Subject: Folding spraying drone, 30 litres

Dear design office,

We supply crop-care machines to spraying contractors through farm-machinery dealers. Many of our customers' fields are too wet, steep or small for a tractor. For these we need a battery-powered folding spraying drone that carries 30 kg of liquid in a 30-litre tank. We expect to take 300 a year.

The drone travels in the back of a pickup. Folded, it must fit a space 1.3 m long, 1.0 m wide and 1.0 m high, standing on its own gear. Open, it may span at most 3.5 m over the turning blades. Two people lift it, so it may weigh no more than 40 kg with its battery and an empty tank. One person must be able to fold and unfold it, and to change tank and battery, in gloves and without tools. It must not be possible to plug the battery in the wrong way round.

Our charging trailers serve 51.8 V packs. The ratings we shall publish are 9.8 kW in hover with a full tank, and 0.13 hours of such hover. The tank should be sprayed out well within that time, so we need at least 7 litres a minute.

It works in spray mist, fertiliser dust, sun and mud, and is hosed down every evening. Electrical parts need IP65. Please allow for twice the loaded weight in gusts and hard landings. With a full tank it must stand safely on a 10 degree bank, with or without its battery.

We assume you have the means usual in your trade, in house or through suppliers: machining, casting, sheet and tube work, welding, composites, plastics and rubber moulding, finishing, and electronics assembly.

Kind regards

The designer's answer:

**What has to be lifted**

The mass limit and the liquid make 70 kg at take-off. Over six rotors that is 70 × 9.81 / 6 = 114 N each, and 229 N at twice the weight. I size the arms for the second figure.

The 9.8 kW sets the rotor's size. A 36-inch disc has 0.656 m². At 114 N the air goes through it at √(114 / (2 × 1.2 × 0.656)) = 8.5 m/s, so six rotors need 5.8 kW in theory, and about 9.7 kW at 60 percent efficiency. A 30-inch disc would need 36/30 of that, 11.6 kW, and miss the rating.

Four 36-inch rotors would each need half as much torque again, 7.2 N m instead of 4.8. The bought outer-rotor motor is rated at 5.6 N m, with 10 N m at peak. Eight rotors would add two arms of over 2 kg each, which the 40 kg don't allow. Six it is, driven directly, each with its own potted controller.

The nose and tail shafts stand 1,075 mm from the middle. With 457 mm from shaft to blade tip, the span is 3,064 mm. Front and rear discs on one side pass each other with 46 mm to spare.

**Folding into a pickup**

Could all the arms simply hang down? The spray stalks forbid it at the sides. They reach 300 mm under the arm and the nozzles 78 mm more, so from hinges 340 mm off the middle the two front sets would cross the middle line and collide. The side arms therefore fold flat. The rear stubs are 66 mm shorter than the front ones, so that the arms lie side by side. The outer arm of each pair opens first.

Nose and tail carry no nozzles and do hang. At 90 degrees their blade keepers would stand 144 mm beyond the hinges, which makes 2 × (510 + 144) = 1,308 mm, too long. At 110 degrees the length is about 1,150 mm.

The hinge pin alone shouldn't carry flight loads. At twice the weight the arm brings 229 N × 0.565 m = 129 N m. Across a 24 mm tongue that is a couple of 5.4 kN, rising and falling all through a flight, and the joint would soon rattle. So I use a union nut: a fluted sleeve slides over the closed joint, takes eight turns on M56 × 2, and draws a collar on the arm against the fork's ends. Its thinnest ring, 1.5 mm under a flute, sees about 35 MPa (133 N m / 3,850 mm³). The tongue's eyes are 8.2 mm on an 8 mm pin, so the sleeve takes the bending.

A disc spring on the pin presses friction washers with 1,450 N. The fold then drags with 7.5 N m, which brakes an arm that is let go. A level nose or tail arm weighs about 10.4 N m and would sink, so the disc spring there is 1.25 mm thick instead of 1 and presses with 2,500 N. That drags with 7.5 × 2,500 / 1,450 = 12.9 N m and holds the arm. Unfolding it takes up to 12.9 + 10.4 = 23.3 N m, or 41 N at the motor.

Fork, root and sleeve are turned and milled from 6061-T6 and hard anodised, for their threads and sliding faces. The arm is a bought 40 × 37 mm carbon tube. Where it leaves the root it carries 229 × 0.463 = 106 N m, or 63 MPa.

**A frame with a hole in the middle**

A sandwich of carbon plates is the usual centre, but here the tank must drop through it. Two side beams, 270 mm apart inside, leave that opening. They and six stubs are aluminium tube, sawn to fit, TIG welded in a jig and powder coated. A side stub sees about 57 MPa at its root, even without the beam's help; welded 6061 still yields at roughly 110 MPa. The welds' fatigue life has yet to be worked out. Bolts across the beams run in crush sleeves, so they don't squeeze the 2 mm walls.

A battery on top of the tank would reach 852 + 258 = 1,110 mm, over the height limit. It stands behind the tank instead. If the rest balances, the centre of mass moves from 13 mm ahead of the middle when full to 30 mm behind it when empty, which the rotors can trim.

The tank is rotomoulded HDPE with a 3 mm wall: a hollow, chemical-proof body with two fillers, at 300 a year. Its smooth top gives a glove no hold, and at its sides the folded blades leave no room. So two grips cut from 25 mm HDPE sheet are welded on top, where they take nothing from its litres. Each leaves a hand 116 × 44 mm. When two people lift a full tank, a grip carries 157 N and its bar sees 12 MPa at most, about half of what HDPE bears before it yields. Tank and battery slide down milled guides and are held by spring pins with knobs. The battery's two ribs are 24 and 14 mm wide, and its socket is off-centre and bevelled, so it goes in one way only.

The legs are 22 × 2 mm tube, splayed 15.6 degrees, on skids 446 mm long. Moulded nylon clamp halves join legs, skids, crossbars and spray booms; one shape serves all three places. If one skid takes a landing at twice the weight, each of its legs gets 687 N. Under the socket that is 687 × 0.163 = 112 N m, or 194 MPa, without counting the crossbars. 6061-T6 yields near 240 MPa.

**Current, water and spray**

9.8 kW at 51.8 V is 190 A. Each bay gets its own 25 mm² pair, 95 A in hover, to tinned copper bus bars. Motor leads are bolted there and run through stub, fork and arm. At the hinge they bend round a 16 mm spacer, and their slack lies in waves inside the tube. Hoses go round the outside of the hinges, so a leak stays out of the wiring.

Bars, boards and modules stand on two laser-cut decks. Each is closed by a vacuum-formed ASA cover on a rubber seal; the rear cover is the front one turned round. Every lead that goes through a deck has a sealing grommet, and a membrane vent lets each bay breathe.

Liquid leaves through a dry-break valve under the tank, then passes a filter, a flow meter and two diaphragm pumps. Eight tips of 1 L/min at 3 bar hang under the side rotors. The valve's socket floats on rubber buffers and has a 46 mm funnel, because a moulded tank never lands in quite the same place.

**Building and servicing it**

The frame is welded and coated first. Forks, decks and electrics follow, then gear, pumps, tray and guides. Each arm is built on the bench. Its leads are threaded with their lugs on, its tongue goes into the fork, and the pin is set until the motor drags with 13 N, or 23 N at nose and tail, measured there with the arm's centre of mass straight under the pin, so that its weight doesn't count. Lugs, grommets, hoses and covers follow; tank, battery and blade keepers come last. An arm comes off again by its lugs, its signal plug, any hose and one pin.

**Check against the brief**

- 30 kg of liquid: met by calculation for the motors; hover needs 4.8 N m of their rated 5.6, or 4.9 at the present 71.8 kg. 30 litres: to be measured on the first mouldings, as the tank should hold only 30.6 L to its necks.
- Folded 1.3 × 1.0 × 1.0 m: met, with about 1.15 × 0.89 × 0.90 m over blades, keepers and caps.
- Open span 3.5 m: met, 3.06 m.
- 40 kg: missed by my estimate. The specified mass is 36.3 kg, but my list of pieces adds up to 39.8 kg, and leads and hoses bring about 2 kg more. Roughly that much must still come off. I'd thin the forks, arm roots, decks and guides first, and calculate them again at twice the weight. By volume these weigh only a little over 4 kg together, so that may not be enough; the four bus bars, 0.5 kg of copper, come next.
- 51.8 V: met, with 14 cells of 3.7 V. 9.8 kW: missed for now, as 71.8 kg would take 9.7 × (71.8 / 70)^1.5 = 10.1 kW; to be tested once the weight is off. 0.13 h: to be tested. 190 A for 0.13 h takes 24.7 of the pack's 28 Ah; at the heavier mass little would be left.
- 7 L/min: to be tested. The tips pass 8, if each pump holds 4 L/min near 3 bar.
- IP65: to be tested. Mist, fertiliser dust, sun, mud and daily hosing: not shown yet. The tank's HDPE must be a UV-stabilised grade, and motors, hinges and spring pins need a trial in spray and dust.
- Gusts and hard landings: missed until the lock sleeves have catches, and then to be tested.
- 10 degree bank: met by calculation. The worst case is a full tank without the battery, about 17 degrees with the centre of mass 0.6 m up.
- Work without tools: met as drawn, with fluted sleeves, knobbed pins and keepers that pull off; the catches must keep to that. Battery one way only: met, as its 24 mm rib can't enter the 14.6 mm groove. One person, in gloves: to be tested. A full tank weighs 32 kg, so even with its grips I expect that one person can change it only when it is empty. Someone working alone should refill it in place. Must one person be able to change a full one too?

Some weak spots remain. With hand tightening, one fork cheek may unload by a few micrometres in flight, so the sleeves must be checked before each start. A loose one could drop the machine, so each needs a spring catch in its flutes. That still lets a sleeve back by up to one flute, 2 / 12 = 0.17 mm, far more than hand tightening stretches the joint. So the catch must hold without play or in much finer steps, the preload that keeps both cheeks in contact has to be worked out, and both catch and grip must be tested under vibration. Where the catch sits and how a glove lifts it has still to be worked out: at nose and tail the cover leaves only some 7 mm behind the closed sleeve. The keepers stand in the rotor discs and have to come off first. The speed controllers therefore report back to the flight controller, which turns each rotor slowly before a start, and refuses if one is blocked. As the keepers are soft and the blades swing, that must be tried with each keeper left on. The gear's own frequency, estimated at 83 Hz, is not far above the rotors' top speed of 73 Hz. With two blades, each rotor also excites it twice a turn, at 60 to 96 Hz in normal flight, and so passes right through it. I want that measured early, and the gear stiffened or damped before release.

The model that follows has neither the catches nor the lower weight yet. I'll release it for building only with the catches in, the weight down to 40 kg, the welds' fatigue life worked out, the gear's vibration cured, the blocked-rotor check tried, and your answer about the tank.

design.py (build123d, millimetres) builds the pieces and their assembly, and ends with product, the parts list, where each made piece names the folder of its shop programs. Its other words: bodies: what moves as one, the first standing still; joins: how the copies of a body hold; joints: a tree, each at 0 in the pose drawn; stops: copies that meet at the end of a range; cables: drawn only; order: each copy with the way it comes from, and how far; show: about six seconds of the product at work; carries: the load of its use; yearly: how many are made in a year; spec: the ratings, loads, sizes and flows of such a product; drives: what moves each axis; tools: tool points with their payload; balances: it walks, flies, swims or balances. Part 1 of 5:

FILE: design.py
"""Folding 30-litre spraying hexacopter. z is up, the nose points to -y, and the arms stand folded."""

import functools
import math

from build123d import *


LOW = (Align.CENTER, Align.CENTER, Align.MIN)
HIGH = (Align.CENTER, Align.CENTER, Align.MAX)
CLEAR = {3: 3.4, 4: 4.5, 5: 5.5}  # clearance holes
PITCH = {3: 0.5, 4: 0.7, 5: 0.8, 6: 1, 12: 1.75}
PILOT = 2.3  # for 2.9 mm tapping screws

# ---- Layout
ARM_Z = 670  # height of the arms' axes
SWEEP = 10  # side stubs lean away from the middle
FRONT_PIN_X, FRONT_PIN_Y = 340, -374
REAR_INSET = 66  # the rear stubs are shorter, so that the folded arms lie side by side
ARM_LENGTH = 565  # pivot to motor shaft
MOTOR_SPAN = 2150
NOSE_PIN_Y = ARM_LENGTH - MOTOR_SPAN / 2

# ---- Centre frame: six stubs and two beams, TIG welded in a jig; the beads on top are dressed flush
STUB, BOX_WALL, BOX_R = 40, 2, 2  # precision square tube 40 x 40 x 2, bore 36 +-0.2
BEAM_W, BEAM_X = 30, 150  # side beams 30 x 40 x 2
FRAME_TOP, FRAME_BOTTOM = ARM_Z + STUB / 2, ARM_Z - STUB / 2
BEAM_IN = BEAM_X - BEAM_W / 2
NOSE_STUB_ROOT = -208  # its open inner end, from the pivot
STUB_PORT, STUB_PORT_D, PORT_GRIP = 34, 20, 0.6  # the leads leave a side stub so far from its inner end, in an open grommet
RIVET_D, RIVET_HOLE, RIVET_HEAD = 4, 4.1, (8.4, 1.7)  # ISO 15973 closed-end blind rivets
STUB_RIVET, BEAM_RIVETS = 58, (245, 292)  # from a stub's inner end; from the beams' middle
CRUSH_D, CRUSH_WALL, CRUSH_HOLE = 8, 1, 8.2  # sleeves that carry the bolts' load across the beams
BEAM_PORT_Y, BEAM_PORT_D, BEAM_PORT_L = 272, 28, 50  # slots in the left beam's inner wall, for the link lead
EDGING_T, EDGING_LAP = 1.4, 2.5  # rubber edging in these slots
LEAD_CLAMP, LEAD_PITCH = (38, 14, 10), 24  # half of a twin clamp; it holds the battery's two leads so far apart
BEAM_CLAMP_YS, TRAY_CLAMP_Y, TRAY_CLAMP_Z = (-140, -70, 33, 136), 170, 497  # outside the right beam, and on the tray's right wall
RIVET_NUT_HOLE, RIVET_NUT_HEAD, RIVET_NUT_L, RIVET_NUT_THREAD = 6, (9, 1), 8, 4.5  # M4, as set
DECK_T, DECK_INSET, DECK_R = 2.28, 7, 6  # the floor of a sealed bay
DECK_TOP = FRAME_TOP + DECK_T
BAY_SEAL_INSET, BAY_SEAL_BULB, BAY_SEAL_FOOT = 4.4, (8, 9), (14, 1.5)  # the cover's wall squeezes its bulb by 1.2
GROMMET_Y, GROMMET_D, GROMMET_GRIP, GROMMET_LAP, GROMMET_LIP = -252, 25, 1.5, 3, 2  # the row of grommets in a deck
ARM_GROMMET_XS, SUPPLY_GROMMET_X, SIGNAL_GROMMET_X = (-68, 0, 68), 34, 104
BREATHER_AT, BREATHER_D, BREATHER_PITCH, BREATHER_THREAD, BREATHER_HOLE = (66, -386), 32, 1.5, 12, 32.4  # under a deck, in the lee of the cover's skirt
BREATHER_AF, BREATHER_HEAD, BREATHER_BORE, BREATHER_NUT = 38, (5, 15), 25, (41, 6)  # the head's hexagon and its whole height
BREATHER_GASKET_T, BREATHER_SQUEEZE, MEMBRANE_T = 1.5, 0.3, 0.3
TAB_W, TAB_H, TAB_R, TAB_RELIEF, COVER_SCREW_Z = 16, 34, 2.5, (3, 1), 661
CLINCH_HOLE, CLINCH_SHANK, CLINCH_D, CLINCH_H = 4.2, 0.9, 6.3, 1.5  # self-clinching nut M3
SHEET_T, SHEET_R = 1.9, 2  # trays and brackets

# ---- Covers
COVER_Z, COVER_WALL, COVER_DRAFT, COVER_EDGE_R = 645, 2, 4, 4
COVER_PLAN = [(74, -467), (150, -405), (219, -399), (228, -325), (179, -245), (175, -216)]  # right half of the rim
WING_TIP, WING_KNEE, WING_PEAK, WING_HEEL = (208, -388, 725), (144, -397, 734), (87, -292, 773), (222, -325, 712)
RIDGE_FOOT, RIDGE_NOSE, RIDGE_CREST = (67, -461, 730), (53, -450, 741), (72, -279, 789)
RIDGE_BACK, RIDGE_FLANK, RIDGE_TAIL = (88, -240, 787), (94, -240, 764), (90, -224, 774)
BEVEL_Z, BEVEL_LEAN = 712, 18  # from this height the front walls lean further back
SHOULDER_Y, SHOULDER_Z, SHOULDER_RISE = -229, 742, 35  # the wings turn up toward the tank
NOSE_ARCH_W, NOSE_ARCH_R, NOTCH_PLAY = 58, 16, 2

# ---- Tank
TANK_Y, TANK_FRONT, TANK_REAR = -70, -138, 132  # the mould's parting, and the ends from it
TANK_WALL, TANK_EDGE_R, BOSS_R = 3, 7, 4
RIB_R, RIB_FILL = 3.5, 2  # the melt gathers in a guide rib's corners
BEAD_SIZE, BEAD_ZS = (200, 36, 4), (460, 570, 680)
SIDE_BEAD, SIDE_BEAD_ZS = (42, 16, 12), (425, 478, 531, 636)  # mouth, floor and depth: full, the walls bulge 2 of their 6 mm of room
PAD_T, PAD_L, PAD_W, PAD_R, PAD_YS = 4, 40, 26, 4, (-160, -45, 10)
TANK_SEAT_Z = FRAME_TOP + PAD_T
TANK_HALF, TANK_EAVE_Z, TANK_CORNER = 172, 790, (34, 26)
RAIL_X, RAIL_W, RAIL_Z, RAIL_DROP = 100, 16, 852, 14
STEP_ZS, STEP_YS, STEP_HALF, STEP_RUN = (814, 831, 843), (-106, -10), 66, 9  # the stepped top between the rails
WELL_HALF, WELL_Z, SUMP_Z, SUMP_HALF = 117, 364, 350, 30  # the part under the beams
TANK_FOOT_D, TANK_FOOT_WALL, TANK_FOOT_Z, TANK_FEET = 32, 3, 290, (184, 130)  # set down, the tank stands on these with its valve 12 clear
TANK_GRIP, TANK_GRIP_BAR, TANK_GRIP_T, TANK_GRIP_R, TANK_GRIP_Y = (116, 44), 10, 25, 3, 75  # a gloved hand's room; the grips stand before and behind the caps
RIB_W, KEY_RIB_W, RIB_H, RIB_Z, RIB_TAPER = 24, 14, 6, 560, (4, 10)  # guide ribs; one of the battery's is narrow, so it goes in one way only
TANK_RIB_PLAY, TANK_RIB_TOP_Z = (1.5, 0.5), 646  # room for the moulding's scatter at a rib's crest and sides; its upper length is in the groove 8 before the valve meets its socket
LATCH_Z, LATCH_LEDGE, LATCH_NOTCH = 615, 4, 18  # the flat ledge lies so far under a pin's axis
LIQUID_Z = 605  # middle of 30 litres
TANK_LIFT, BATTERY_LIFT = 520, 400  # until they are out of the frame
NECK_X, NECK_Z, NECK_TILT, NECK_D, NECK_H, NECK_BORE, NECK_PITCH = 127, 828, 41, 105, 39, 82, 5
THREAD_H, THREAD_TOP, THREAD_ANGLE, THREAD_TURNS, THREAD_Z, THREAD_START = 2, 0.8, 60, 2.75, 17, 45  # the coarse neck thread
THREAD_PLAY, GROOVE_TIP, CAP_RELIEF = 0.4, 1.2, 7.5  # a side; the cap's turned groove and its run-out
THREAD_FLANK, CAP_BORE = math.tan(math.radians(THREAD_ANGLE / 2)), NECK_D + 2 * THREAD_PLAY
NECK_FOOT, NECK_TAPER = 3, (16, 26)  # under the shoulder the neck runs in to meet the rail
OUTLET_D, OUTLET_PITCH, OUTLET_H, OUTLET_BORE, OUTLET_BOSS_D = 26, 1.5, 16, 24, 36  # the valve's M26 x 1.5 boss under the sump
CAP_D, CAP_H, CAP_WALL, CAP_RIBS, CAP_RIB_D, CAP_RING_D = 113.6, 29, 3, 12, 5, 104
VENT_D, UMBRELLA_D, AIR_HOLES, AIR_D, AIR_R = 4, 16, 4, 2, 5  # air gets in under an umbrella valve
GASKET_T, GASKET_SQUEEZE, GASKET_GRIP = 3, 1, 1  # closed-cell foam
CAP_Z = NECK_H + GASKET_T - GASKET_SQUEEZE  # the crown's underside on the neck, screwed tight

# ---- Blade keepers, in the plane across the arm
KEEPER_T, KEEPER_LEFT, KEEPER_RIGHT, KEEPER_TOP, KEEPER_BOTTOM, KEEPER_R = 20, -43, 85, 131, -84, 14
KEEPER_SLOT, KEEPER_SLOT_Y, KEEPER_MOUTH, KEEPER_CORNER = (106, 32), 23, 34, (28, 50)
KEEPER_EYE, KEEPER_EYE_D, KEEPER_GRIP = (38, -22), 18, 2

# ---- Arms and folding joints; x runs along the open arm from the pivot, y to the side it folds to
TUBE_D, TUBE_BORE, TUBE_START, TUBE_END = 40, 37, 40, 590
PIN_D, PIN_Y, PIN_HEAD_D, PIN_HEAD_H, PIN_PLAY, PIN_TAP, PIN_SLOT = 8, 13, 9.5, 1.5, 0.04, 10, (1.6, 1)
PIN_SCREW, PIN_TIP, PIN_EYE = 5, 0.8, 8.2  # the tongue's eyes are wide, so that the sleeve and not the pin takes the bending
LOCK_D, LOCK_PITCH, LOCK_CORE = 56, 2, 53.85  # M56 x 2
LOCK_UNDER, LOCK_OVER, LOCK_CREST = 0.2, 0.1, 0.08  # cut under and over size: after anodising 0.2 of play is left on the pitch diameter
SPIGOT_END, FORK_SEAT, FORK_ROOT, FORK_FLOOR, FORK_END = -108, -42, -19, -17, 14  # a plain pilot lies between the thread and the floor
SPIGOT_D, SPIGOT_AF, FORK_BORE = 48, 35.6, 24  # bonded into the stub with gap-filling epoxy
CHEEK_D, CHEEK_AF, CHEEK_R, WEB_Y, WEB_R, WEB_NOTCH = 52, 37, 12, -22.5, 6.5, 6  # a web joins the cheeks on the outside of the fold
FORK_SCREW_XS, FORK_SCREW_Y, FORK_TAP = (-50, -102), 13.5, 9
SHIM_D, SHIM_T, CHEEK_EDGE = 18, 0.5, 24.5  # friction washers; where the cheeks' rounding ends
TONGUE_W, TONGUE_END, TONGUE_YS, TONGUE_R, TONGUE_TIP_R, TONGUE_BACK_R = 24, -16, (-21, 22), 12, 6, 9
BRAKE_T, BRAKE_PLAY = 0.91, 0.05  # the brake plate, and its play against the fork's floor
DISC_T, DISC_H, DISC_SET = 1, 1.5, 0.36  # disc spring 18 x 8.2 x 1: its free height; pressed so far, it gives 1450 N
STRONG_DISC = (1.25, 1.65, 0.33)  # the same for nose and tail: it gives 2500 N, so that a level arm doesn't sink
DISC_Z = TONGUE_W / 2 + SHIM_T + BRAKE_T
GAP_ZS = (-TONGUE_W / 2 - SHIM_T, 15.4)  # the cheeks' inner faces: the spring slides in unloaded, after glue and anodising
PIN_SHOULDER, PIN_SHORT = DISC_Z + DISC_H - DISC_SET, 0.3  # the pin ends short of the far cheek's face, so that its screw can take up wear
CHANNEL_W, CHANNEL_BACK, CHANNEL_R, CHANNEL_RELIEF = 18, -16, 5, 6  # its back wall ends short and blunt, away from the leads
SPACER_D, SPACER_BOND = 16, 0.1  # carries the spring's force across the tongue; a line of epoxy fills the room at each end
SPACER_L = CHANNEL_W - 2 * SPACER_BOND
BRAID_D, BRAID_Y, BRAID_END = 11, -2, 125  # the leads' braided sleeve: where it passes the pin, and where it ends in the arm
LINER_L, LINER_GRIP, LINER_R, LINER_BEAD = 16, 0.6, 3, (27, 4)  # the rubber liner in the fork's mouth; its bead snaps into a groove
ROOT_BUSH_BORE, ROOT_BUSH_FLANGE, ROOT_BUSH_R = 15, (23, 2), 1.2
COLLAR_D, COLLAR_END, BARREL_D, BARREL_END, ROOT_HOLLOW_D, GLUE_PLAY = 53.4, 20, 45, 102, 34, 0.1
FOLD_STOP = 110  # folded so far, a flat on the collar lies on the fork's floor
WAIST_D, WAIST_XS, WAIST_RAMP = 44.2, (42, 82), 2  # the sleeve's O-ring drags over the whole thread and when parked, and runs free between
ROOT_BOLT_X, ROOT_SEAT_D, ROOT_SEAT_AF, ROOT_FLOOR = 92, 9, 43.4, 22
SLEEVE_L, SLEEVE_D, SLEEVE_NECK_D, SLEEVE_GRIP, SLEEVE_LIP, SLEEVE_PLAY = 62, 63, 58, 42, 6, 0.2
SLEEVE_THREAD, SLEEVE_RELIEF, FLUTES, FLUTE_D, FLUTE_DEPTH = 18, 4, 12, 12.7, 1.8
RING_BORE, RING_CORD, RING_X, RING_GROOVE = 44.5, 2, 59, (48.2, 2.5)  # O-ring in the lip, squeezed 0.4
SLEEVE_BACK = 26  # its mouth, when it is run back
SLEEVE_TRAVEL = SLEEVE_BACK + SLEEVE_L - SLEEVE_LIP - COLLAR_END
LOCK_TURNS = 8
LEAD_IN = 0.5

# ---- Propulsion sets; z runs along the shaft from the arm's axis, x from the shaft
CASE_W, CASE_TAIL, CASE_NOSE, CASE_Z, MOTOR_Z = 56, -87, 51, 25, 49
CLAMP_D, CLAMP_TAIL, CLAMP_SCREWS, CLAMP_SCREW_Z = 46, -35, (-24, 12), -28
MOTOR_SCREWS, ESC_Z, PHASE_X = (30, 68), 33, -30
MOTOR_D, BELL_Z, MOTOR_TOP, STATOR_D, STACK_Z, STACK_H, SLOTS, POLES = 106, 57, 91, 96, 61, 20, 36, 42
AIR_GAP, MAGNET_T, MAGNET_W, YOKE_T = 0.5, 1.8, 6, 2  # N42SH magnets, in a mild steel ring that carries their flux from pole to pole
MAGNET_R = STATOR_D / 2 + AIR_GAP
YOKE_R = MAGNET_R + MAGNET_T + YOKE_T
SHAFT_D, BEARING_D, BEARING_W, BEARING_ZS = 15, 28, 7, (53, 76)  # 6902
BEARING_PRESS = 0.01
CIRCLIP_D, CIRCLIP_T, LAMP_L, SKIRT_Z = 14.3, 1, 22, 37  # DIN 471 15 x 1; the green dome; where the motor's foot begins
MOUNT_RIVET_X, MOUNT_GRIP = -6, 4.8  # two rivets through clamp and tube set and lock the shaft's direction
CASE_SCREWS, CASE_TAP = (46.5, 47), 8  # the two at the lid's front: place, and distance apart
HUB_PIVOT, HUB_R, HUB_BASE_H, HUB_BAR_H, HUB_SCREWS = 39, 14, 10, 5, (21, 18)
HUB_SINK, HUB_RIM, HUB_RIB, HUB_WAIST = 1, 2, 6, (12, 26, 44)  # recesses; the top bar's rim and rib; its waist's width, length and mouth
HUB_PILOT_D, HUB_PILOT_H, SLIP_FIT = 12, 4, 0.03  # centres the hub on the rotor
BUSH_D, BUSH_BORE, BUSH_SEAT, BUSH_PLAY = 10, 6.1, 1.5, 0.1  # a blade swings on a steel bush that is seated in hub and bar
BLADE_ROOT_H, BLADE_WASHER_T = 11, 0.5
BLADE_PAD, BLADE_PAD_T, BLADE_PAD_SQUEEZE, BLADE_PAD_GROOVE = (16, 24), 1.5, 0.3, (15, 26)  # a silicone ring in the hub presses a blade between its washers
BLADE_Z = MOTOR_TOP + HUB_BASE_H + BLADE_WASHER_T + BLADE_ROOT_H / 2
HUB_BAR_Z = BLADE_Z + BLADE_ROOT_H / 2 + BLADE_WASHER_T
# distance from the pivot, chord, thickness, pitch angle
BLADE = [(6, 22, 9, 0), (20, 26, 10, 3), (40, 38, 10, 15), (65, 55, 10, 23), (95, 67, 9, 24), (130, 70, 8, 22), (180, 66, 7, 18),
         (240, 58, 6, 15), (300, 48, 4.5, 13), (360, 38, 3.5, 11), (418, 26, 2.5, 9)]

# front or rear, side (0 on the middle line), fold angle, sense of the rotor, turn of the hub, lean of its two blades
ARMS = {"front left": (True, -1, 100, "CW", -8, (7, 1)), "front right": (True, 1, FOLD_STOP, "CW", -16, (16, 10)),
        "rear left": (False, 1, 102, "CCW", -7, (14, 7)), "rear right": (False, -1, 90, "CCW", -9, (10, 3)),
        "nose": (True, 0, FOLD_STOP, "CCW", 0, (9, 4)), "tail": (False, 0, FOLD_STOP, "CW", 0, (9, 4))}
FOLD_SPARE = {"front left": 2, "rear left": 4, "rear right": 1}  # how much further these fold before they lie against their neighbours; the others lie on their stops
BLADE_SWING = 104  # from straight out, as far as the hub's posts
# place on the arm, roll, and how it comes off: sideways for each millimetre along the blades, and how far
KEEPERS = {"front left": (330, -5, 0.3, 260), "rear right": (312, 6, 0.3, 240), "nose": (215, 4, 0.5, 165), "tail": (215, 4, 0.5, 165)}

# ---- Landing gear
GEAR_D, LEG_WALL, BAR_WALL, BOOM_WALL = 22, 2, 1.5, 1
LEG_Y, LEG_SPLAY, SKID_L = 105, 15.6, 446
FOOT_D, FOOT_NECK_D, FOOT_L, FOOT_END, FOOT_GRIP = 35, 27, 44, 5, 1
SKID_Z = FOOT_D / 2
LEG_REACH = (FRAME_BOTTOM - SKID_Z) / math.cos(math.radians(LEG_SPLAY))  # beam's underside to the skid's axis
TEE_WALL, TEE_RUN, TEE_BRANCH, TEE_BOLT, TEE_GAP, TEE_BOSS_D, TEE_BOSS_Z, TEE_WEB = 3, 32, 64, 50, 0.3, 10, 14.3, 14
TEE_STOP = GEAR_D / 2 + 0.5  # where the branch tube ends
CROSSBAR_AT, CROSSBAR_ARM, CROSSBAR_R = 426, 68, 66  # down the leg; straight ends; bend radius
SOCKET_D, SOCKET_L, SOCKET_FLOOR, SOCKET_FLANGE, SOCKET_BOLTS, SOCKET_PIN = 28, 50, 12, (28, 62, 14), 48, 36
LEG_TEE_AT = 366  # the hose tee's screw, down the leg

GUIDE_W, GUIDE_T, GUIDE_L, GUIDE_PLAY, GUIDE_BOLTS, GUIDE_SINK = 56, 12, 100, 0.6, 42, (11, 6)
GUIDE_FUNNEL, GUIDE_FLARE = 12, 30  # at the top, face and groove open out over this depth, at this angle
PLUNGER_D, PLUNGER_PITCH, PLUNGER_THREAD, PLUNGER_TRAVEL = 10, 1, 17, 8  # index plunger M10 x 1
BATTERY_Y, BATTERY_SIZE, BATTERY_CHAMFER = 136, (241, 124, 258), 4
HANDLE_SIZE, HANDLE_BAR, HANDLE_WELL = (122, 22, 28), 12, (52, 16)  # with the well under it, the hand has 122 x 44
TRAY_Z, TRAY_L, TRAY_WINDOW, TRAY_WINDOW_Z, TRAY_PAD_X = 482, 112, (76, 64), 542, 106
BATTERY_Z = TRAY_Z + SHEET_T + PAD_T
INLET_X, INLET_SIZE, INLET_SCREWS, INLET_DROP, INLET_NOSE = 30, (72, 32), 92, 36, (64, 22, 17)  # off the middle, and bevelled at one end
CONTACT_D, CONTACT_X, CONTACT_REACH, CONTACT_CUP, CUP_Y = 12, 16, 32, (22, 14, 26), 5  # a cup's diameter, top and bottom; it takes two leads

# ---- Spraying gear
SHELF = [(-54, -117), (140, -117), (140, -14), (137, -6), (50, 117), (-140, 117), (-140, -24), (-135, -33), (-58, -83), (-54, -90)]  # its floor
SHELF_T, SHELF_R, SHELF_FLANGE, SHELF_EDGES = 2.28, 2.5, 12, (1, 3, 5, 7)  # the edges that are turned up
SHELF_BOLT_XS, SHELF_WINDOW, SHELF_WINDOW_Y = (-40, 40, 115), (84, 114), 28  # the third bolt of each crossbar lies beside a pump
PUMPS = {1: (90, -56), -1: (-90, 20)}  # middle of each pump, by side
PUMP_SCREWS, PUMP_PORT_Z, SUCTION_D = (50, 64), 26, 12
COUPLING_D, SEAL_CORD, SEAL_GROOVE = 22, 2.5, (18, 3.4)  # O-ring 18 x 2.5
VALVE_GASKET_T, VALVE_SQUEEZE, VALVE_HEX, VALVE_STEM, SEAL_LAND = 2, 0.4, 5, 25, 5
VALVE_SEAT = VALVE_SQUEEZE - VALVE_GASKET_T
VALVE_TIP = VALVE_SEAT - VALVE_HEX - VALVE_STEM
METER_SIZE, METER_STUDS = (44, 48, 34), ((14, 14), (-14, 14), (-14, -14), (14, -14))
BUFFER_D, BUFFER_H, BUFFER_PLATE, BUFFER_STUD = 15, 15, 1.5, 10  # meter and socket float on four rubber buffers, 6 N/mm at the socket's rim
LEAN_STOP_D, LEAN_STOP_H, LEAN_STOP_TAP = 22, 14, 8  # between the buffers: the meter lands on it when the rim has leant 8
METER_PORT_Z = PUMP_PORT_Z - BUFFER_H
SOCKET_H, SOCKET_STEP, SOCKET_FUNNEL = 45, 18, (46, 8)  # the funnel's mouth and depth: the valve may come 6 high or low, and 13 aside
RADAR_X, RADAR_Y, RADAR_SIZE, RADAR_PLATE, RADAR_PLATE_Y = -100, -47, (64, 78, 20), (104, 34), -6
RADAR_BOLTS, RADAR_SCREWS, RADAR_SCREW_Y = 76, 48, -17
COMPASS_SIZE, COMPASS_EARS, COMPASS_Z = (48, 24, 18), (88, 16, 8), 7  # the box on the crossbar over the radar
STALK_X, STALK_DROP, STALK_TEE_Z, BOOM_L, NOZZLE_X, NOZZLE_STEM, NOZZLE_TILT = 490, 300, -196, 300, 136, 10, 40
NOZZLE_NUT, STEM_TOP, ELBOW_DEPTH, ELBOW_SEAL_T, ELBOW_SQUEEZE = (14, 4), 25, 10, 1.5, 0.3  # the stem's end presses a flat seal in the elbow
ELBOW_SEAT = STEM_TOP + ELBOW_SEAL_T - ELBOW_SQUEEZE - ELBOW_DEPTH
HANGER_L, HANGER_D, HANGER_NECK, HANGER_DROP, HANGER_FLOOR, HANGER_PIN = 28, 46, 28, 54, 24, 41
HANGER_EAR, HANGER_EAR_H, HANGER_SCREW_Y, HANGER_SLIT, HANGER_FILLET = 35, 18, 28.5, 1.6, 5
HOSE_D, HOSE_Y, CLIP_T, CLIP_WALL, CLIP_GRIP, CLIP_XS = 8, 28, 4, 4, 1.4, (150, 430)
LEAD_EYE_D, LEAD_EYE_X, LEAD_CLIP_ZS = 11, 20, (-95, -280)  # the leads' clips on the left front leg
PLUG_GRIP = 0.8
HOSE_TEE_AT, HOSE_TEE_ARM, NOZZLE_DROP, ELBOW_Z, PUMP_INLET_X = (0, 11, 7), 22, 78, 17, 35

# ---- Antennas and electronics
ANTENNA_X, ANTENNA_BASE, ANTENNA_BOSS_D, ANTENNA_BOSS_H, ANTENNA_D, ANTENNA_H = -86, (42, 38, 4), 34, 14, 27, 53
ANTENNA_STUD, COAX_HOLE, WHIP_X, WHIP_D, WHIP_PITCH, WHIP_L = 12, 8, -98, 6, 0.75, 98
ANTENNA_SCREW = (FORK_SCREW_XS[1] - ANTENNA_X, FORK_SCREW_Y)
BAR_SIZE, BAR_MOUNT_X, POLE_X = (150, 12, 8), 51, 5  # copper bus bars; a pole lies so far beside its grommet's middle
BARS = {1: (-328, 40), -1: (-304, 20)}  # plus and minus: place, and height of the insulators
INSULATOR_AF, INSULATOR_TAP, STUD_L = 14, 7, 8
FEEDS = {"Pump fuse": (-34, 215, 120, 10), "Avionics fuse": (-17, 235, 180, 2)}  # the hole in the bars, the headings of the fuse and of its lug, and amperes
FUSE_BODY, FUSE_TAG, FUSE_SPAN = (10.3, 38), (10, 0.8), 56  # 10 x 38 with bolt tags
POST_H, POST_TAP = BARS[1][1] + BAR_SIZE[2], 10  # carries a fuse's far end
LUGS = {"Cable lug": (11, 2, 9.2, 22), "Motor lug": (10, 1.5, 6.4, 20), "Feed lug": (9, 0.8, 3.6, 15)}  # palm's width and thickness, barrel, length
SUPPLY_D, MOTOR_LEAD_D, PUMP_LEAD_D, SIGNAL_D, COAX_D = 8.5, 5, 4, 3, 2  # 25 mm2, 8 mm2, three cores of 0.5 mm2, signal leads, coax
BOARD_SIZE, BOARD_R, BOARD_T, BOARD_AT, BOARD_HOLES, STANDOFF_H = (90, 70), 3, 1.6, (-138, -335), (80, 60), 10
BOARD_Z = FRAME_TOP + STANDOFF_H
SOCKETS = {"Supply": (29, 27), "Left pump": (-28, 27), "Right pump": (-11, 27), "Level": (-31, 8), "Compass": (-16, 8), "Radar": (0, 8),
           "Motor 1": (14, 8), "Motor 2": (24, 8), "Motor 3": (34, 8), "Sensors": (0, -26), "Throttles": (25.25, -26)}  # on the board
PORT_Z, PORT_PITCH = 9, 12
AVIONICS = {"Flight controller": ((0, -392), (73, 48, 23)), "Receiver": ((166, -340), (55, 70, 16)),
            "RTK module": ((112, -335), (46, 60, 18)), "Power module": ((-70, -406), (53, 34, 15))}  # place and size


def sin(angle):
    return math.sin(math.radians(angle))


def cos(angle):
    return math.cos(math.radians(angle))


def tan(angle):
    return math.tan(math.radians(angle))


def both_sides(half):
    """A closed outline from its right half."""
    return [*half, *((-x, y) for x, y in reversed(half))]


def turned(points, axis=Axis.Z, mode=Mode.ADD):
    """Revolves an outline in the part being built: (radius, z) about Z, or (x, radius) about X."""
    with BuildSketch(Plane.XZ) as outline:
        Polygon(*points, align=None)
    return revolve(outline.sketch, axis, mode=mode)


def facet(a, b, c, inset=0.0):
    """The plane through three corners, facing up, moved in by inset."""
    normal = (Vector(b) - Vector(a)).cross(Vector(c) - Vector(a)).normalized()
    return Plane(a, z_dir=normal if normal.Z > 0 else -normal).offset(-inset)


def across(point):
    return (-point[0], *point[1:])


# ======== Covers and tank

WING_FACETS = [(WING_TIP, WING_KNEE, WING_PEAK), (WING_TIP, WING_PEAK, WING_HEEL)]
RIDGE_SIDES = [(RIDGE_FOOT, RIDGE_NOSE, RIDGE_CREST), (WING_PEAK, RIDGE_BACK, RIDGE_FLANK)]
SHOULDER_FACETS = [((0, SHOULDER_Y, SHOULDER_Z), (1, SHOULDER_Y, SHOULDER_Z), (0, SHOULDER_Y - 1, SHOULDER_Z - tan(rise))) for rise in (0, SHOULDER_RISE)]
RIDGE_LINE = [RIDGE_NOSE, RIDGE_CREST, RIDGE_BACK, RIDGE_TAIL]


def hinge_frame(front, side):
    """Where a side stub's pivot lies: x along the open arm, z up."""
    heading = -SWEEP if side > 0 else 180 + SWEEP
    frame = Location((side * FRONT_PIN_X, FRONT_PIN_Y, ARM_Z), (0, 0, heading)) * Pos(0, -side * PIN_Y)
    return frame if front else Rot(0, 0, 180) * frame * Pos(-REAR_INSET, 0)


def wall_plane(k, inset=0.0):
    """The cover's k-th wall, at the middle of its rim: z points outward, y up the wall."""
    a, b = Vector(*COVER_PLAN[k], COVER_Z), Vector(*COVER_PLAN[k + 1], COVER_Z)
    along = (b - a).normalized()
    outward = Vector(along.Y * cos(COVER_DRAFT), -along.X * cos(COVER_DRAFT), sin(COVER_DRAFT))
    return Plane((a + b) / 2, x_dir=along, z_dir=outward).offset(-inset)


def mirrored(plane):
    return Plane(across(tuple(plane.origin)), x_dir=-Vector(across(tuple(plane.x_dir))), z_dir=across(tuple(plane.z_dir)))


def cover_seats(inset=0.0):
    """The four screw seats on the slanted walls."""
    seats = [wall_plane(k, inset) for k in (0, 3)]
    seats = [Plane(p.origin + p.y_dir * (COVER_SCREW_Z - COVER_Z), p.x_dir, p.z_dir) for p in seats]
    return [*seats, *map(mirrored, seats)]


@functools.cache
def cover_core():
    """The sharp faceted hood, one edge radius inside the cover; it runs on below the rim."""
    below, crease = 30, Plane.XY.offset(BEVEL_Z)
    with BuildPart() as skirt:
        with BuildSketch(Plane.XY.offset(COVER_Z - below)):
            Polygon(*both_sides(COVER_PLAN), align=None)
            offset(amount=-COVER_EDGE_R / cos(COVER_DRAFT), kind=Kind.INTERSECTION)
        extrude(amount=BEVEL_Z - COVER_Z + below)
        draft(skirt.faces().filter_by(Axis.Z, reverse=True), Plane.XY.offset(COVER_Z), COVER_DRAFT)
    with BuildPart() as walls:
        extrude(skirt.faces().sort_by(Axis.Z)[-1], amount=RIDGE_CREST[2] - BEVEL_Z + 1)
        draft(walls.faces().filter_by(Axis.Z, reverse=True).sort_by(Axis.Y)[:5], crease, BEVEL_LEAN)
        draft(walls.faces().filter_by(Plane.XY, reverse=True).filter_by(lambda wall: abs(wall.normal_at().Z) < 0.01), crease, COVER_DRAFT)
        add(skirt.part)
        for a, b in zip(RIDGE_LINE, RIDGE_LINE[1:]):
            split(bisect_by=facet(a, b, across(b), COVER_EDGE_R), keep=Keep.BOTTOM)
    with BuildPart() as hood:
        for facets in (RIDGE_SIDES, WING_FACETS, SHOULDER_FACETS):
            with BuildPart():
                add(walls.part)
                for corners in facets:
                    split(bisect_by=facet(*corners, COVER_EDGE_R), keep=Keep.BOTTOM)
                    split(bisect_by=facet(*map(across, corners), COVER_EDGE_R), keep=Keep.BOTTOM)
    return hood.part


@functools.cache
def cover_body(inset=0.0):
    return offset(cover_core(), COVER_EDGE_R - inset, kind=Kind.ARC, mode=Mode.PRIVATE)


def cover_notches():
    """Place, width and length of each square notch in the rim: stubs and side beams pass there."""
    stubs = [(hinge_frame(True, side) * Pos(-124, 0), STUB + 2 * NOTCH_PLAY, 50) for side in (1, -1)]
    beams = [(Location((side * (BEAM_X - 1), COVER_PLAN[-1][1], ARM_Z), (0, 0, 90)), BEAM_W + 2 * NOTCH_PLAY, 30) for side in (1, -1)]
    return stubs + beams


def make_cover():
    outside, inside = cover_body(), cover_body(COVER_WALL)
    with BuildPart() as cover:
        add(outside)
        add(inside, mode=Mode.SUBTRACT)
        split(bisect_by=Plane.XY.offset(COVER_Z), keep=Keep.TOP)
        for place, width, length in cover_notches():
            with Locations(place * Pos(0, 0, STUB / 2 + NOTCH_PLAY)):
                Box(length, width, 2 * STUB, align=HIGH, mode=Mode.SUBTRACT)
        with BuildSketch(Plane.XZ.offset(-COVER_PLAN[0][1] + 5)):
            with Locations((0, FRAME_TOP + NOTCH_PLAY)):
                RectangleRounded(NOSE_ARCH_W, 2 * STUB, NOSE_ARCH_R, align=(Align.CENTER, Align.MAX))
        extrude(amount=-20, mode=Mode.SUBTRACT)
        with Locations(*cover_seats()):
            Cylinder(CLEAR[3] / 2, 4 * COVER_WALL, mode=Mode.SUBTRACT)
    return cover.part


def neck_frame(side):
    """A filler neck's root on the tank's shoulder, in the tank's coordinates."""
    return Location((side * NECK_X, 0, NECK_Z), (0, side * NECK_TILT, 0))


def tank_ribs(radius):
    """The guide ribs, parted for the latch pins."""
    with BuildPart(mode=Mode.PRIVATE) as ribs:
        for z0, z1 in ((RIB_Z, LATCH_Z - LATCH_LEDGE), (TANK_RIB_TOP_Z, FRAME_TOP - TANK_EDGE_R)):
            with Locations((0, 0, z0)):
                Box(2 * (BEAM_IN - GUIDE_T + RIB_H - TANK_RIB_PLAY[0]), RIB_W - 2 * TANK_RIB_PLAY[1], z1 - z0, align=LOW)
        fillet(ribs.edges(), radius)
    return ribs.part


@functools.cache
def tank_body():
    """The tank's outside as a solid, y = 0 at the mould's parting."""
    with BuildPart() as trough:  # the stepped top between the rails
        with BuildSketch(Plane.YZ):
            Polygon((TANK_FRONT, STEP_ZS[0]), (STEP_YS[0] - STEP_RUN, STEP_ZS[0]), (STEP_YS[0], STEP_ZS[1]), (STEP_YS[1] - STEP_RUN, STEP_ZS[1]),
                    (STEP_YS[1], STEP_ZS[2]), (TANK_REAR, STEP_ZS[2]), (TANK_REAR, RAIL_Z + 1), (TANK_FRONT, RAIL_Z + 1), align=None)
        extrude(amount=TANK_HALF, both=True)
        flank = [(STEP_HALF, 0, STEP_ZS[0]), (STEP_HALF, 1, STEP_ZS[0]), (RAIL_X - RAIL_W, 0, RAIL_Z)]
        split(bisect_by=facet(*flank), keep=Keep.TOP)
        split(bisect_by=facet(*map(across, flank)), keep=Keep.TOP)
    with BuildPart() as well:  # between the beams, down to the sump
        with Locations((0, TANK_FRONT, SUMP_Z)):
            Box(2 * WELL_HALF, TANK_REAR - TANK_FRONT, TANK_SEAT_Z - SUMP_Z, align=(Align.CENTER, Align.MIN, Align.MIN))
        for low, high in [((SUMP_HALF, 0), (WELL_HALF, 0)), ((-SUMP_HALF, 0), (-WELL_HALF, 0)), ((0, -SUMP_HALF), (0, TANK_FRONT)), ((0, SUMP_HALF), (0, TANK_REAR))]:
            beside = (low[0] + low[1], low[1] + low[0], SUMP_Z)
            split(bisect_by=facet((*low, SUMP_Z), beside, (*high, WELL_Z)), keep=Keep.TOP)
    with BuildPart() as body:
        with BuildSketch(Plane.XY.offset(TANK_SEAT_Z)):  # above the beams, with bevelled corners and sloping shoulders
            Polygon(*both_sides([(TANK_HALF - TANK_CORNER[0], TANK_FRONT), (TANK_HALF, TANK_FRONT + TANK_CORNER[1]),
                                 (TANK_HALF, TANK_REAR - TANK_CORNER[1]), (TANK_HALF - TANK_CORNER[0], TANK_REAR)]), align=None)
        extrude(amount=RAIL_Z - TANK_SEAT_Z)
        shoulder = [(TANK_HALF, 0, TANK_EAVE_Z), (TANK_HALF, 1, TANK_EAVE_Z), (RAIL_X, 0, RAIL_Z)]
        split(bisect_by=facet(*shoulder), keep=Keep.BOTTOM)
        split(bisect_by=facet(*map(across, shoulder)), keep=Keep.BOTTOM)
        split(bisect_by=facet((0, TANK_FRONT, RAIL_Z - RAIL_DROP), (1, TANK_FRONT, RAIL_Z - RAIL_DROP), (0, STEP_YS[1], RAIL_Z)), keep=Keep.BOTTOM)
        add(trough.part, mode=Mode.SUBTRACT)
        add(well.part)
        fillet(body.edges(), TANK_EDGE_R)
        for wall in (Plane.XZ.offset(-TANK_FRONT), Plane((0, TANK_REAR, 0), (-1, 0, 0), (0, 1, 0))):  # beads stiffen the two wide walls
            with BuildSketch(wall) as beads:
                with Locations(*[(0, z) for z in BEAD_ZS]):
                    SlotOverall(*BEAD_SIZE[:2])
            extrude(beads.sketch, amount=-BEAD_SIZE[2], taper=55, mode=Mode.SUBTRACT)
        mouth, floor, depth = SIDE_BEAD
        with BuildSketch(Plane.XZ) as side_beads:  # deep beads keep the side walls off the guides
            with Locations(*[(WELL_HALF, z) for z in SIDE_BEAD_ZS]):
                Polygon((0, -mouth / 2), (0, mouth / 2), (-depth, floor / 2), (-depth, -floor / 2), align=None)
            mirror(about=Plane.YZ)
        extrude(side_beads.sketch, amount=TANK_HALF, both=True, mode=Mode.SUBTRACT)
        add(tank_ribs(RIB_R + RIB_FILL))
        with BuildPart() as bosses:  # filler necks
            with Locations(neck_frame(1) * Pos(0, 0, -NECK_FOOT), neck_frame(-1) * Pos(0, 0, -NECK_FOOT)):
                Cylinder(NECK_D / 2, NECK_H + NECK_FOOT, align=LOW)
                Cone(NECK_D / 2 - NECK_TAPER[0], NECK_D / 2, NECK_TAPER[1], align=HIGH)
            fillet(bosses.edges().filter_by(GeomType.CIRCLE), BOSS_R)
    return body.part


def thread_ridge(crest, top, z, turns):
    """A right-hand ridge that rises from inside the neck's wall to a crest top wide; it starts at height z on +x."""
    root = NECK_D / 2 - 0.3
    foot = top / 2 + THREAD_FLANK * (crest - root)
    with BuildPart(mode=Mode.PRIVATE) as ridge:
        with BuildLine():
            Helix(NECK_PITCH, NECK_PITCH * turns, crest, center=(0, 0, z))
        with BuildSketch(Plane.XZ):
            Polygon((crest, z - top / 2), (crest, z + top / 2), (root, z + foot), (root, z - foot), align=None)
        sweep(is_frenet=True)
    return ridge.part


@functools.cache
def tank_outside():
    """What the mould forms: the body with the ribs' corners filled out, and a thread on each neck."""
    ridge = thread_ridge(NECK_D / 2 + THREAD_H, THREAD_TOP, THREAD_Z, THREAD_TURNS)
    with BuildPart(mode=Mode.PRIVATE) as outside:
        add(tank_body())
        add(tank_ribs(RIB_R))
        with Locations(*[neck_frame(side) * Rot(0, 0, THREAD_START) for side in (1, -1)]):
            add(ridge)
    return outside.part


def make_tank():
    outside, inside = tank_outside(), offset(tank_body(), -TANK_WALL, kind=Kind.ARC)
    with BuildPart() as tank:
        add(outside)
        add(inside, mode=Mode.SUBTRACT)
        with Locations(neck_frame(1) * Pos(0, 0, NECK_H), neck_frame(-1) * Pos(0, 0, NECK_H)):
            Cylinder(NECK_BORE / 2, 4 * TANK_WALL, mode=Mode.SUBTRACT)
        with Locations((0, 0, SUMP_Z)):
            Cylinder(OUTLET_BORE / 2, 4 * TANK_WALL, mode=Mode.SUBTRACT)
    return tank.part


SUMP_SLOPE = math.degrees(math.atan2(WELL_Z - SUMP_Z, WELL_HALF - SUMP_HALF))
TANK_FOOT_L = SUMP_Z + (TANK_FEET[0] / 2 - SUMP_HALF) * tan(SUMP_SLOPE) - TANK_FOOT_Z


def make_tank_foot():
    """A length of water pipe, mitred to the tank's floor and welded to it with a hot plate; +x points outward."""
    with BuildPart() as foot:
        add(make_ring(TANK_FOOT_D - 2 * TANK_FOOT_WALL, TANK_FOOT_D, TANK_FOOT_L + TANK_FOOT_D))
        split(bisect_by=Plane.XY.rotated((0, -SUMP_SLOPE, 0)).offset(TANK_FOOT_L * cos(SUMP_SLOPE)), keep=Keep.BOTTOM)
    return foot.part


def make_tank_grip():
    """Cut from HDPE sheet and welded to the tank's top with a hot plate; z = 0 is the weld."""
    (span, rise), bar = TANK_GRIP, TANK_GRIP_BAR
    with BuildPart() as grip:
        with BuildSketch(Plane.XZ):
            RectangleRounded(span + 2 * bar, 2 * (rise + bar), 14)
            RectangleRounded(span, 2 * rise, 6, mode=Mode.SUBTRACT)
        extrude(amount=TANK_GRIP_T / 2, both=True)
        for end in (0, -1):
            fillet(grip.faces().sort_by(Axis.Y)[end].edges(), TANK_GRIP_R)
        split(bisect_by=Plane.XY, keep=Keep.TOP)
    return grip.part


CAP_SKIRT, CAP_GROOVE_D = CAP_H - CAP_WALL, CAP_BORE + 2 * THREAD_H
# where the cap's groove starts, below its rim: screwed tight, its lower flank bears under the neck's ridge
GROOVE_Z = THREAD_Z - CAP_Z - NECK_PITCH + (GROOVE_TIP - THREAD_TOP) / 2 + THREAD_FLANK * THREAD_PLAY - 0.1


def cap_blank(spare=0.0):
    """The cap as moulded, with spare a side in its bore for the lathe. z = 0 is the underside of its crown."""
    outer, bore, lean = CAP_D / 2, CAP_BORE / 2 - spare, CAP_SKIRT * sin(1)
    with BuildPart() as cap:
        turned([(0, 0), (bore, 0), (bore + spare / 2, -CAP_SKIRT), (outer + lean, -CAP_SKIRT), (outer, CAP_WALL), (0, CAP_WALL)])
        fillet(cap.faces().sort_by(Axis.Z)[-1].edges(), 2)
        turned([(CAP_RING_D / 2 - 2.2, CAP_WALL), (CAP_RING_D / 2, CAP_WALL), (CAP_RING_D / 2 - 0.4, CAP_WALL + 1.2), (CAP_RING_D / 2 - 1.8, CAP_WALL + 1.2)])
        with BuildSketch(Plane.XY.offset(-CAP_SKIRT)):
            with PolarLocations(outer - 0.4, CAP_RIBS):
                Circle(CAP_RIB_D / 2)
        extrude(amount=CAP_SKIRT, taper=1)
        Cylinder(VENT_D / 2, 3 * CAP_WALL, mode=Mode.SUBTRACT)
        with PolarLocations(AIR_R, AIR_HOLES):
            Cylinder(AIR_D / 2, 3 * CAP_WALL, mode=Mode.SUBTRACT)
    return cap.part


def make_filler_cap():
    blank, groove = cap_blank(), thread_ridge(CAP_GROOVE_D / 2, GROOVE_TIP, GROOVE_Z, 1)
    with BuildPart() as cap:
        add(blank)
        with Locations((0, 0, -GASKET_T)):
            Cylinder(CAP_GROOVE_D / 2 + 0.1, CAP_RELIEF, align=HIGH, mode=Mode.SUBTRACT)
        for turn in range(4):
            with Locations(Location((0, 0, turn * NECK_PITCH), (0, 0, THREAD_START))):
                add(groove, mode=Mode.SUBTRACT)
    return cap.part


def make_cap_gasket():
    return make_ring(NECK_BORE, CAP_BORE + GASKET_GRIP, GASKET_T)


def make_vent_valve():
    """The umbrella lies under the crown: it lets air in as the tank empties, and keeps splashes in."""
    stem, rim = VENT_D / 2, UMBRELLA_D / 2
    with BuildPart() as valve:
        turned([(0, -1.4), (rim, -0.4), (rim, 0), (stem, 0), (stem, CAP_WALL), (stem + 1, CAP_WALL), (stem - 0.5, CAP_WALL + 1.2), (0, CAP_WALL + 1.2)])
    return valve.part


def keeper_sketch():
    with BuildSketch() as plate:
        Polygon((KEEPER_LEFT, KEEPER_BOTTOM), (KEEPER_RIGHT - KEEPER_CORNER[0], KEEPER_BOTTOM), (KEEPER_RIGHT, KEEPER_BOTTOM + KEEPER_CORNER[1]),
                (KEEPER_RIGHT, KEEPER_TOP), (KEEPER_LEFT, KEEPER_TOP), align=None)
        fillet(plate.vertices(), KEEPER_R)
        with Locations((KEEPER_SLOT_Y, BLADE_Z)):
            RectangleRounded(*KEEPER_SLOT, 6, mode=Mode.SUBTRACT)
        Circle((TUBE_D - KEEPER_GRIP) / 2, mode=Mode.SUBTRACT)
        Polygon((0, -KEEPER_MOUTH / 2), (0, KEEPER_MOUTH / 2), (-TUBE_D / 2, KEEPER_MOUTH / 2), (KEEPER_LEFT - 1, KEEPER_MOUTH), (KEEPER_LEFT - 1, -KEEPER_MOUTH),
                (-TUBE_D / 2, -KEEPER_MOUTH / 2), align=None, mode=Mode.SUBTRACT)
        with Locations(KEEPER_EYE):
            Circle(KEEPER_EYE_D / 2, mode=Mode.SUBTRACT)
    return plate.sketch


def make_blade_keeper():
    with BuildPart() as keeper:
        extrude(keeper_sketch(), amount=KEEPER_T)
    return keeper.part


# ======== Folding joints and arms

def make_hinge_fork():
    bore, spigot, lock, cheek = FORK_BORE / 2, SPIGOT_D / 2, LOCK_D / 2, CHEEK_D / 2
    low, high = GAP_ZS
    with BuildPart() as fork:
        turned([(SPIGOT_END + 1, bore), (SPIGOT_END, bore + 1), (SPIGOT_END, spigot - 1), (SPIGOT_END + 1, spigot), (FORK_SEAT, spigot), (FORK_SEAT, lock - 1),
                (FORK_SEAT + 1, lock), (FORK_ROOT - 1, lock), (FORK_ROOT, lock - 1), (FORK_ROOT, cheek), (FORK_END - 1, cheek), (FORK_END, cheek - 1), (FORK_END, bore)], Axis.X)
        with BuildPart(mode=Mode.INTERSECT):  # the square spigot, with its lead-in
            with Locations((SPIGOT_END, 0, 0)):
                Box(FORK_SEAT - SPIGOT_END, SPIGOT_AF, SPIGOT_AF, align=(Align.MIN, Align.CENTER, Align.CENTER))
            chamfer(faces().sort_by(Axis.X)[0].edges(), 1)
            with Locations((FORK_SEAT, 0, 0)):
                Box(FORK_END - FORK_SEAT, 2 * LOCK_D, 2 * LOCK_D, align=(Align.MIN, Align.CENTER, Align.CENTER))
        with BuildSketch(Plane.YZ.offset(FORK_FLOOR)):  # two cheeks and their web
            Rectangle(LOCK_D, LOCK_D)
            Rectangle(LOCK_D, CHEEK_AF, mode=Mode.SUBTRACT)
            with Locations((WEB_Y, low)):
                RectangleRounded(2 * LOCK_D, high - low, WEB_R, align=(Align.MIN, Align.MIN))
        extrude(amount=FORK_END - FORK_FLOOR, mode=Mode.SUBTRACT)
        with BuildSketch(Plane.XZ):  # the notch in the web, and the gap's lead-in
            Polygon((FORK_END - WEB_NOTCH, high), (FORK_END - LEAD_IN, high), (FORK_END, high + LEAD_IN),
                    (FORK_END, low - LEAD_IN), (FORK_END - LEAD_IN, low), (FORK_END - WEB_NOTCH, low), align=None)
        extrude(amount=LOCK_D, both=True, mode=Mode.SUBTRACT)
        with BuildSketch():  # rounded where the collar swings past
            with Locations((FORK_END - CHEEK_R, CHEEK_EDGE - CHEEK_R)):
                Rectangle(2 * CHEEK_R, 2 * CHEEK_R, align=(Align.MIN, Align.MIN))
                Circle(CHEEK_R, mode=Mode.SUBTRACT)
        extrude(amount=CHEEK_AF, both=True, mode=Mode.SUBTRACT)
        with Locations((0, PIN_Y)):
            Cylinder(PIN_D / 2, LOCK_D, mode=Mode.SUBTRACT)
            Cylinder(PIN_HEAD_D / 2, LOCK_D, align=LOW, mode=Mode.SUBTRACT)
        with Locations((FORK_FLOOR - LINER_L / 2, 0)):  # the groove for the liner's bead
            Cylinder(LINER_BEAD[0] / 2, LINER_BEAD[1], rotation=(0, 90, 0), mode=Mode.SUBTRACT)
        with Locations((ANTENNA_X, 0), (WHIP_X, 0)):  # ways for the aerials' leads
            Cylinder(COAX_HOLE / 2, LOCK_D, mode=Mode.SUBTRACT)
        for face in (Plane.XY.offset(SPIGOT_AF / 2), Plane((0, 0, -SPIGOT_AF / 2), (1, 0, 0), (0, 0, -1))):
            with Locations(face), Locations(*pairs(FORK_SCREW_XS, FORK_SCREW_Y)):
                Cylinder(2, FORK_TAP, align=HIGH, mode=Mode.SUBTRACT)
    return fork.part

STOP_FLAT = Plane((0, PIN_Y, 0), z_dir=(-cos(FOLD_STOP), sin(FOLD_STOP), 0)).offset(-FORK_FLOOR)  # the fork's floor, as the folded root sees it


def tongue_section():
    with BuildSketch() as section:
        with Locations((TONGUE_YS[0], 0)):
            Rectangle(TONGUE_YS[1] - TONGUE_YS[0], TONGUE_W, align=(Align.MIN, Align.CENTER))
        fillet(section.vertices().group_by(Axis.X)[0], TONGUE_BACK_R)
    return section.sketch


def make_arm_root():
    socket, barrel, collar, way, waist = (TUBE_D + GLUE_PLAY) / 2, BARREL_D / 2, COLLAR_D / 2, CHANNEL_W / 2, WAIST_D / 2
    with BuildPart() as tongue:
        with BuildSketch(Plane.YZ.offset(TONGUE_END)):
            add(tongue_section())
            with Locations((CHANNEL_BACK, 0)):
                RectangleRounded(COLLAR_D, CHANNEL_W, CHANNEL_R, align=(Align.MIN, Align.CENTER), mode=Mode.SUBTRACT)
        extrude(amount=FORK_END - TONGUE_END)
        with BuildSketch() as plan:
            with Locations((TONGUE_END, TONGUE_YS[0])):
                Rectangle(FORK_END - TONGUE_END, TONGUE_YS[1] - TONGUE_YS[0], align=(Align.MIN, Align.MIN))
            back, tip = plan.vertices().group_by(Axis.X)[0].sort_by(Axis.Y)
            fillet(back, TONGUE_R)
            fillet(plan.vertices().sort_by_distance(tip)[0], TONGUE_TIP_R)
        extrude(amount=TONGUE_W, both=True, mode=Mode.INTERSECT)
        with Locations((TONGUE_END, 0)):
            Box(CHANNEL_RELIEF, COLLAR_D, CHANNEL_W, align=(Align.MIN, Align.CENTER, Align.CENTER), mode=Mode.SUBTRACT)
    with BuildPart() as root:
        turned([(FORK_END, way), (FORK_END, collar - LEAD_IN), (FORK_END + LEAD_IN, collar), (COLLAR_END - LEAD_IN, collar), (COLLAR_END, collar - LEAD_IN), (COLLAR_END, barrel),
                (WAIST_XS[0], barrel), (WAIST_XS[0] + WAIST_RAMP, waist), (WAIST_XS[1] - WAIST_RAMP, waist), (WAIST_XS[1], barrel),
                (BARREL_END - LEAD_IN, barrel), (BARREL_END, barrel - LEAD_IN), (BARREL_END, socket + LEAD_IN), (BARREL_END - LEAD_IN, socket), (TUBE_START, socket),
                (TUBE_START, ROOT_HOLLOW_D / 2), (ROOT_FLOOR, ROOT_HOLLOW_D / 2), (ROOT_FLOOR, way)], Axis.X)
        with BuildSketch():  # the stop flat, across the collar
            toe, heel = (STOP_FLAT.intersect(Axis((x, 0, 0), (0, 1, 0))).Y for x in (FORK_END, COLLAR_END))
            Polygon((FORK_END, toe), (COLLAR_END, heel), (COLLAR_END, COLLAR_D), (FORK_END, COLLAR_D), align=None)
        extrude(amount=collar, both=True, mode=Mode.SUBTRACT)
        add(tongue.part)
        with Locations((0, PIN_Y)):
            Cylinder(PIN_EYE / 2, COLLAR_D, mode=Mode.SUBTRACT)
        with Locations((ROOT_BOLT_X, 0)):
            Cylinder(CLEAR[4] / 2, COLLAR_D, mode=Mode.SUBTRACT)
            with Locations(Rot(0, 0, 0), Rot(180, 0, 0)), Locations((0, 0, ROOT_SEAT_AF / 2)):  # flat seats for head and nut
                Cylinder(ROOT_SEAT_D / 2, BARREL_D - ROOT_SEAT_AF, align=LOW, mode=Mode.SUBTRACT)
    return root.part


def make_lock_sleeve():
    """A union nut: its lip bears on the root's collar, and its thread draws that against the fork. Thread, lip and O-ring are greased."""
    thread, core, lip, grip, neck = LOCK_D / 2, LOCK_CORE / 2, (BARREL_D + SLEEVE_PLAY) / 2, SLEEVE_D / 2, SLEEVE_NECK_D / 2
    relief, shoulder = SLEEVE_THREAD + SLEEVE_RELIEF, SLEEVE_L - SLEEVE_LIP
    with BuildPart() as sleeve:
        turned([(LEAD_IN, thread), (0, thread + LEAD_IN), (0, grip - 1), (1, grip), (SLEEVE_GRIP, grip), (SLEEVE_GRIP + 4, neck), (shoulder + 1, neck), (SLEEVE_L, lip + 2),
                (SLEEVE_L, lip), (shoulder, lip), (shoulder, core), (relief, core), (relief, thread + 0.2), (SLEEVE_THREAD, thread + 0.2), (SLEEVE_THREAD, thread)], Axis.X)
        with Locations((RING_X, 0)):
            Cylinder(RING_GROOVE[0] / 2, RING_GROOVE[1], rotation=(0, 90, 0), mode=Mode.SUBTRACT)
        with BuildSketch(Plane.YZ):
            with PolarLocations(grip - FLUTE_DEPTH + FLUTE_D / 2, FLUTES):
                Circle(FLUTE_D / 2)
        extrude(amount=SLEEVE_GRIP + 4, mode=Mode.SUBTRACT)
    return sleeve.part


PIN_TOP, PIN_END = CHEEK_AF / 2 + PIN_HEAD_H - PIN_SHOULDER, PIN_SHORT - CHEEK_AF / 2 - PIN_SHOULDER


def make_pivot_pin():
    """z = 0 is the head's underside. The head slides in one cheek and bears on the disc spring, so that no cheek is bent.
    The screw is tightened on thread locker until the fold drags with 7.5 N m (13 N at the motor), or 12.9 N m (23 N) at nose and tail, which brakes an arm that is let go."""
    shank, head = (PIN_D - PIN_PLAY) / 2, (PIN_HEAD_D - PIN_PLAY) / 2
    with BuildPart() as pin:
        turned([(0, PIN_END), (shank - PIN_TIP / 2, PIN_END), (shank, PIN_END + PIN_TIP), (shank, 0), (head, 0), (head, PIN_TOP - LEAD_IN), (head - LEAD_IN, PIN_TOP), (0, PIN_TOP)])
        with Locations((0, 0, PIN_TOP)):
            Box(2 * PIN_HEAD_D, *PIN_SLOT, align=HIGH, mode=Mode.SUBTRACT)
        with Locations((0, 0, PIN_END)):
            Cylinder(PIN_SCREW / 2, PIN_TAP, align=LOW, mode=Mode.SUBTRACT)
    return pin.part


def make_pivot_spacer():
    """Bonded between the tongue's plates with filled epoxy, which cures before the spring is set; it turns with the arm, and the leads bend round it."""
    with BuildPart() as spacer:
        add(make_ring(PIN_EYE, SPACER_D, SPACER_L))
        chamfer(spacer.edges().filter_by(GeomType.CIRCLE).group_by(SortBy.RADIUS)[-1], LEAD_IN)
    return spacer.part


def make_brake_plate():
    """Lies between the disc spring and a friction washer; its straight edge on the fork's floor keeps it from turning."""
    with BuildPart() as plate:
        with BuildSketch():
            Circle(SHIM_D / 2)
            Rectangle(-FORK_FLOOR - BRAKE_PLAY, SHIM_D, align=(Align.MAX, Align.CENTER))
            Circle(PIN_EYE / 2, mode=Mode.SUBTRACT)
        extrude(amount=BRAKE_T)
    return plate.part
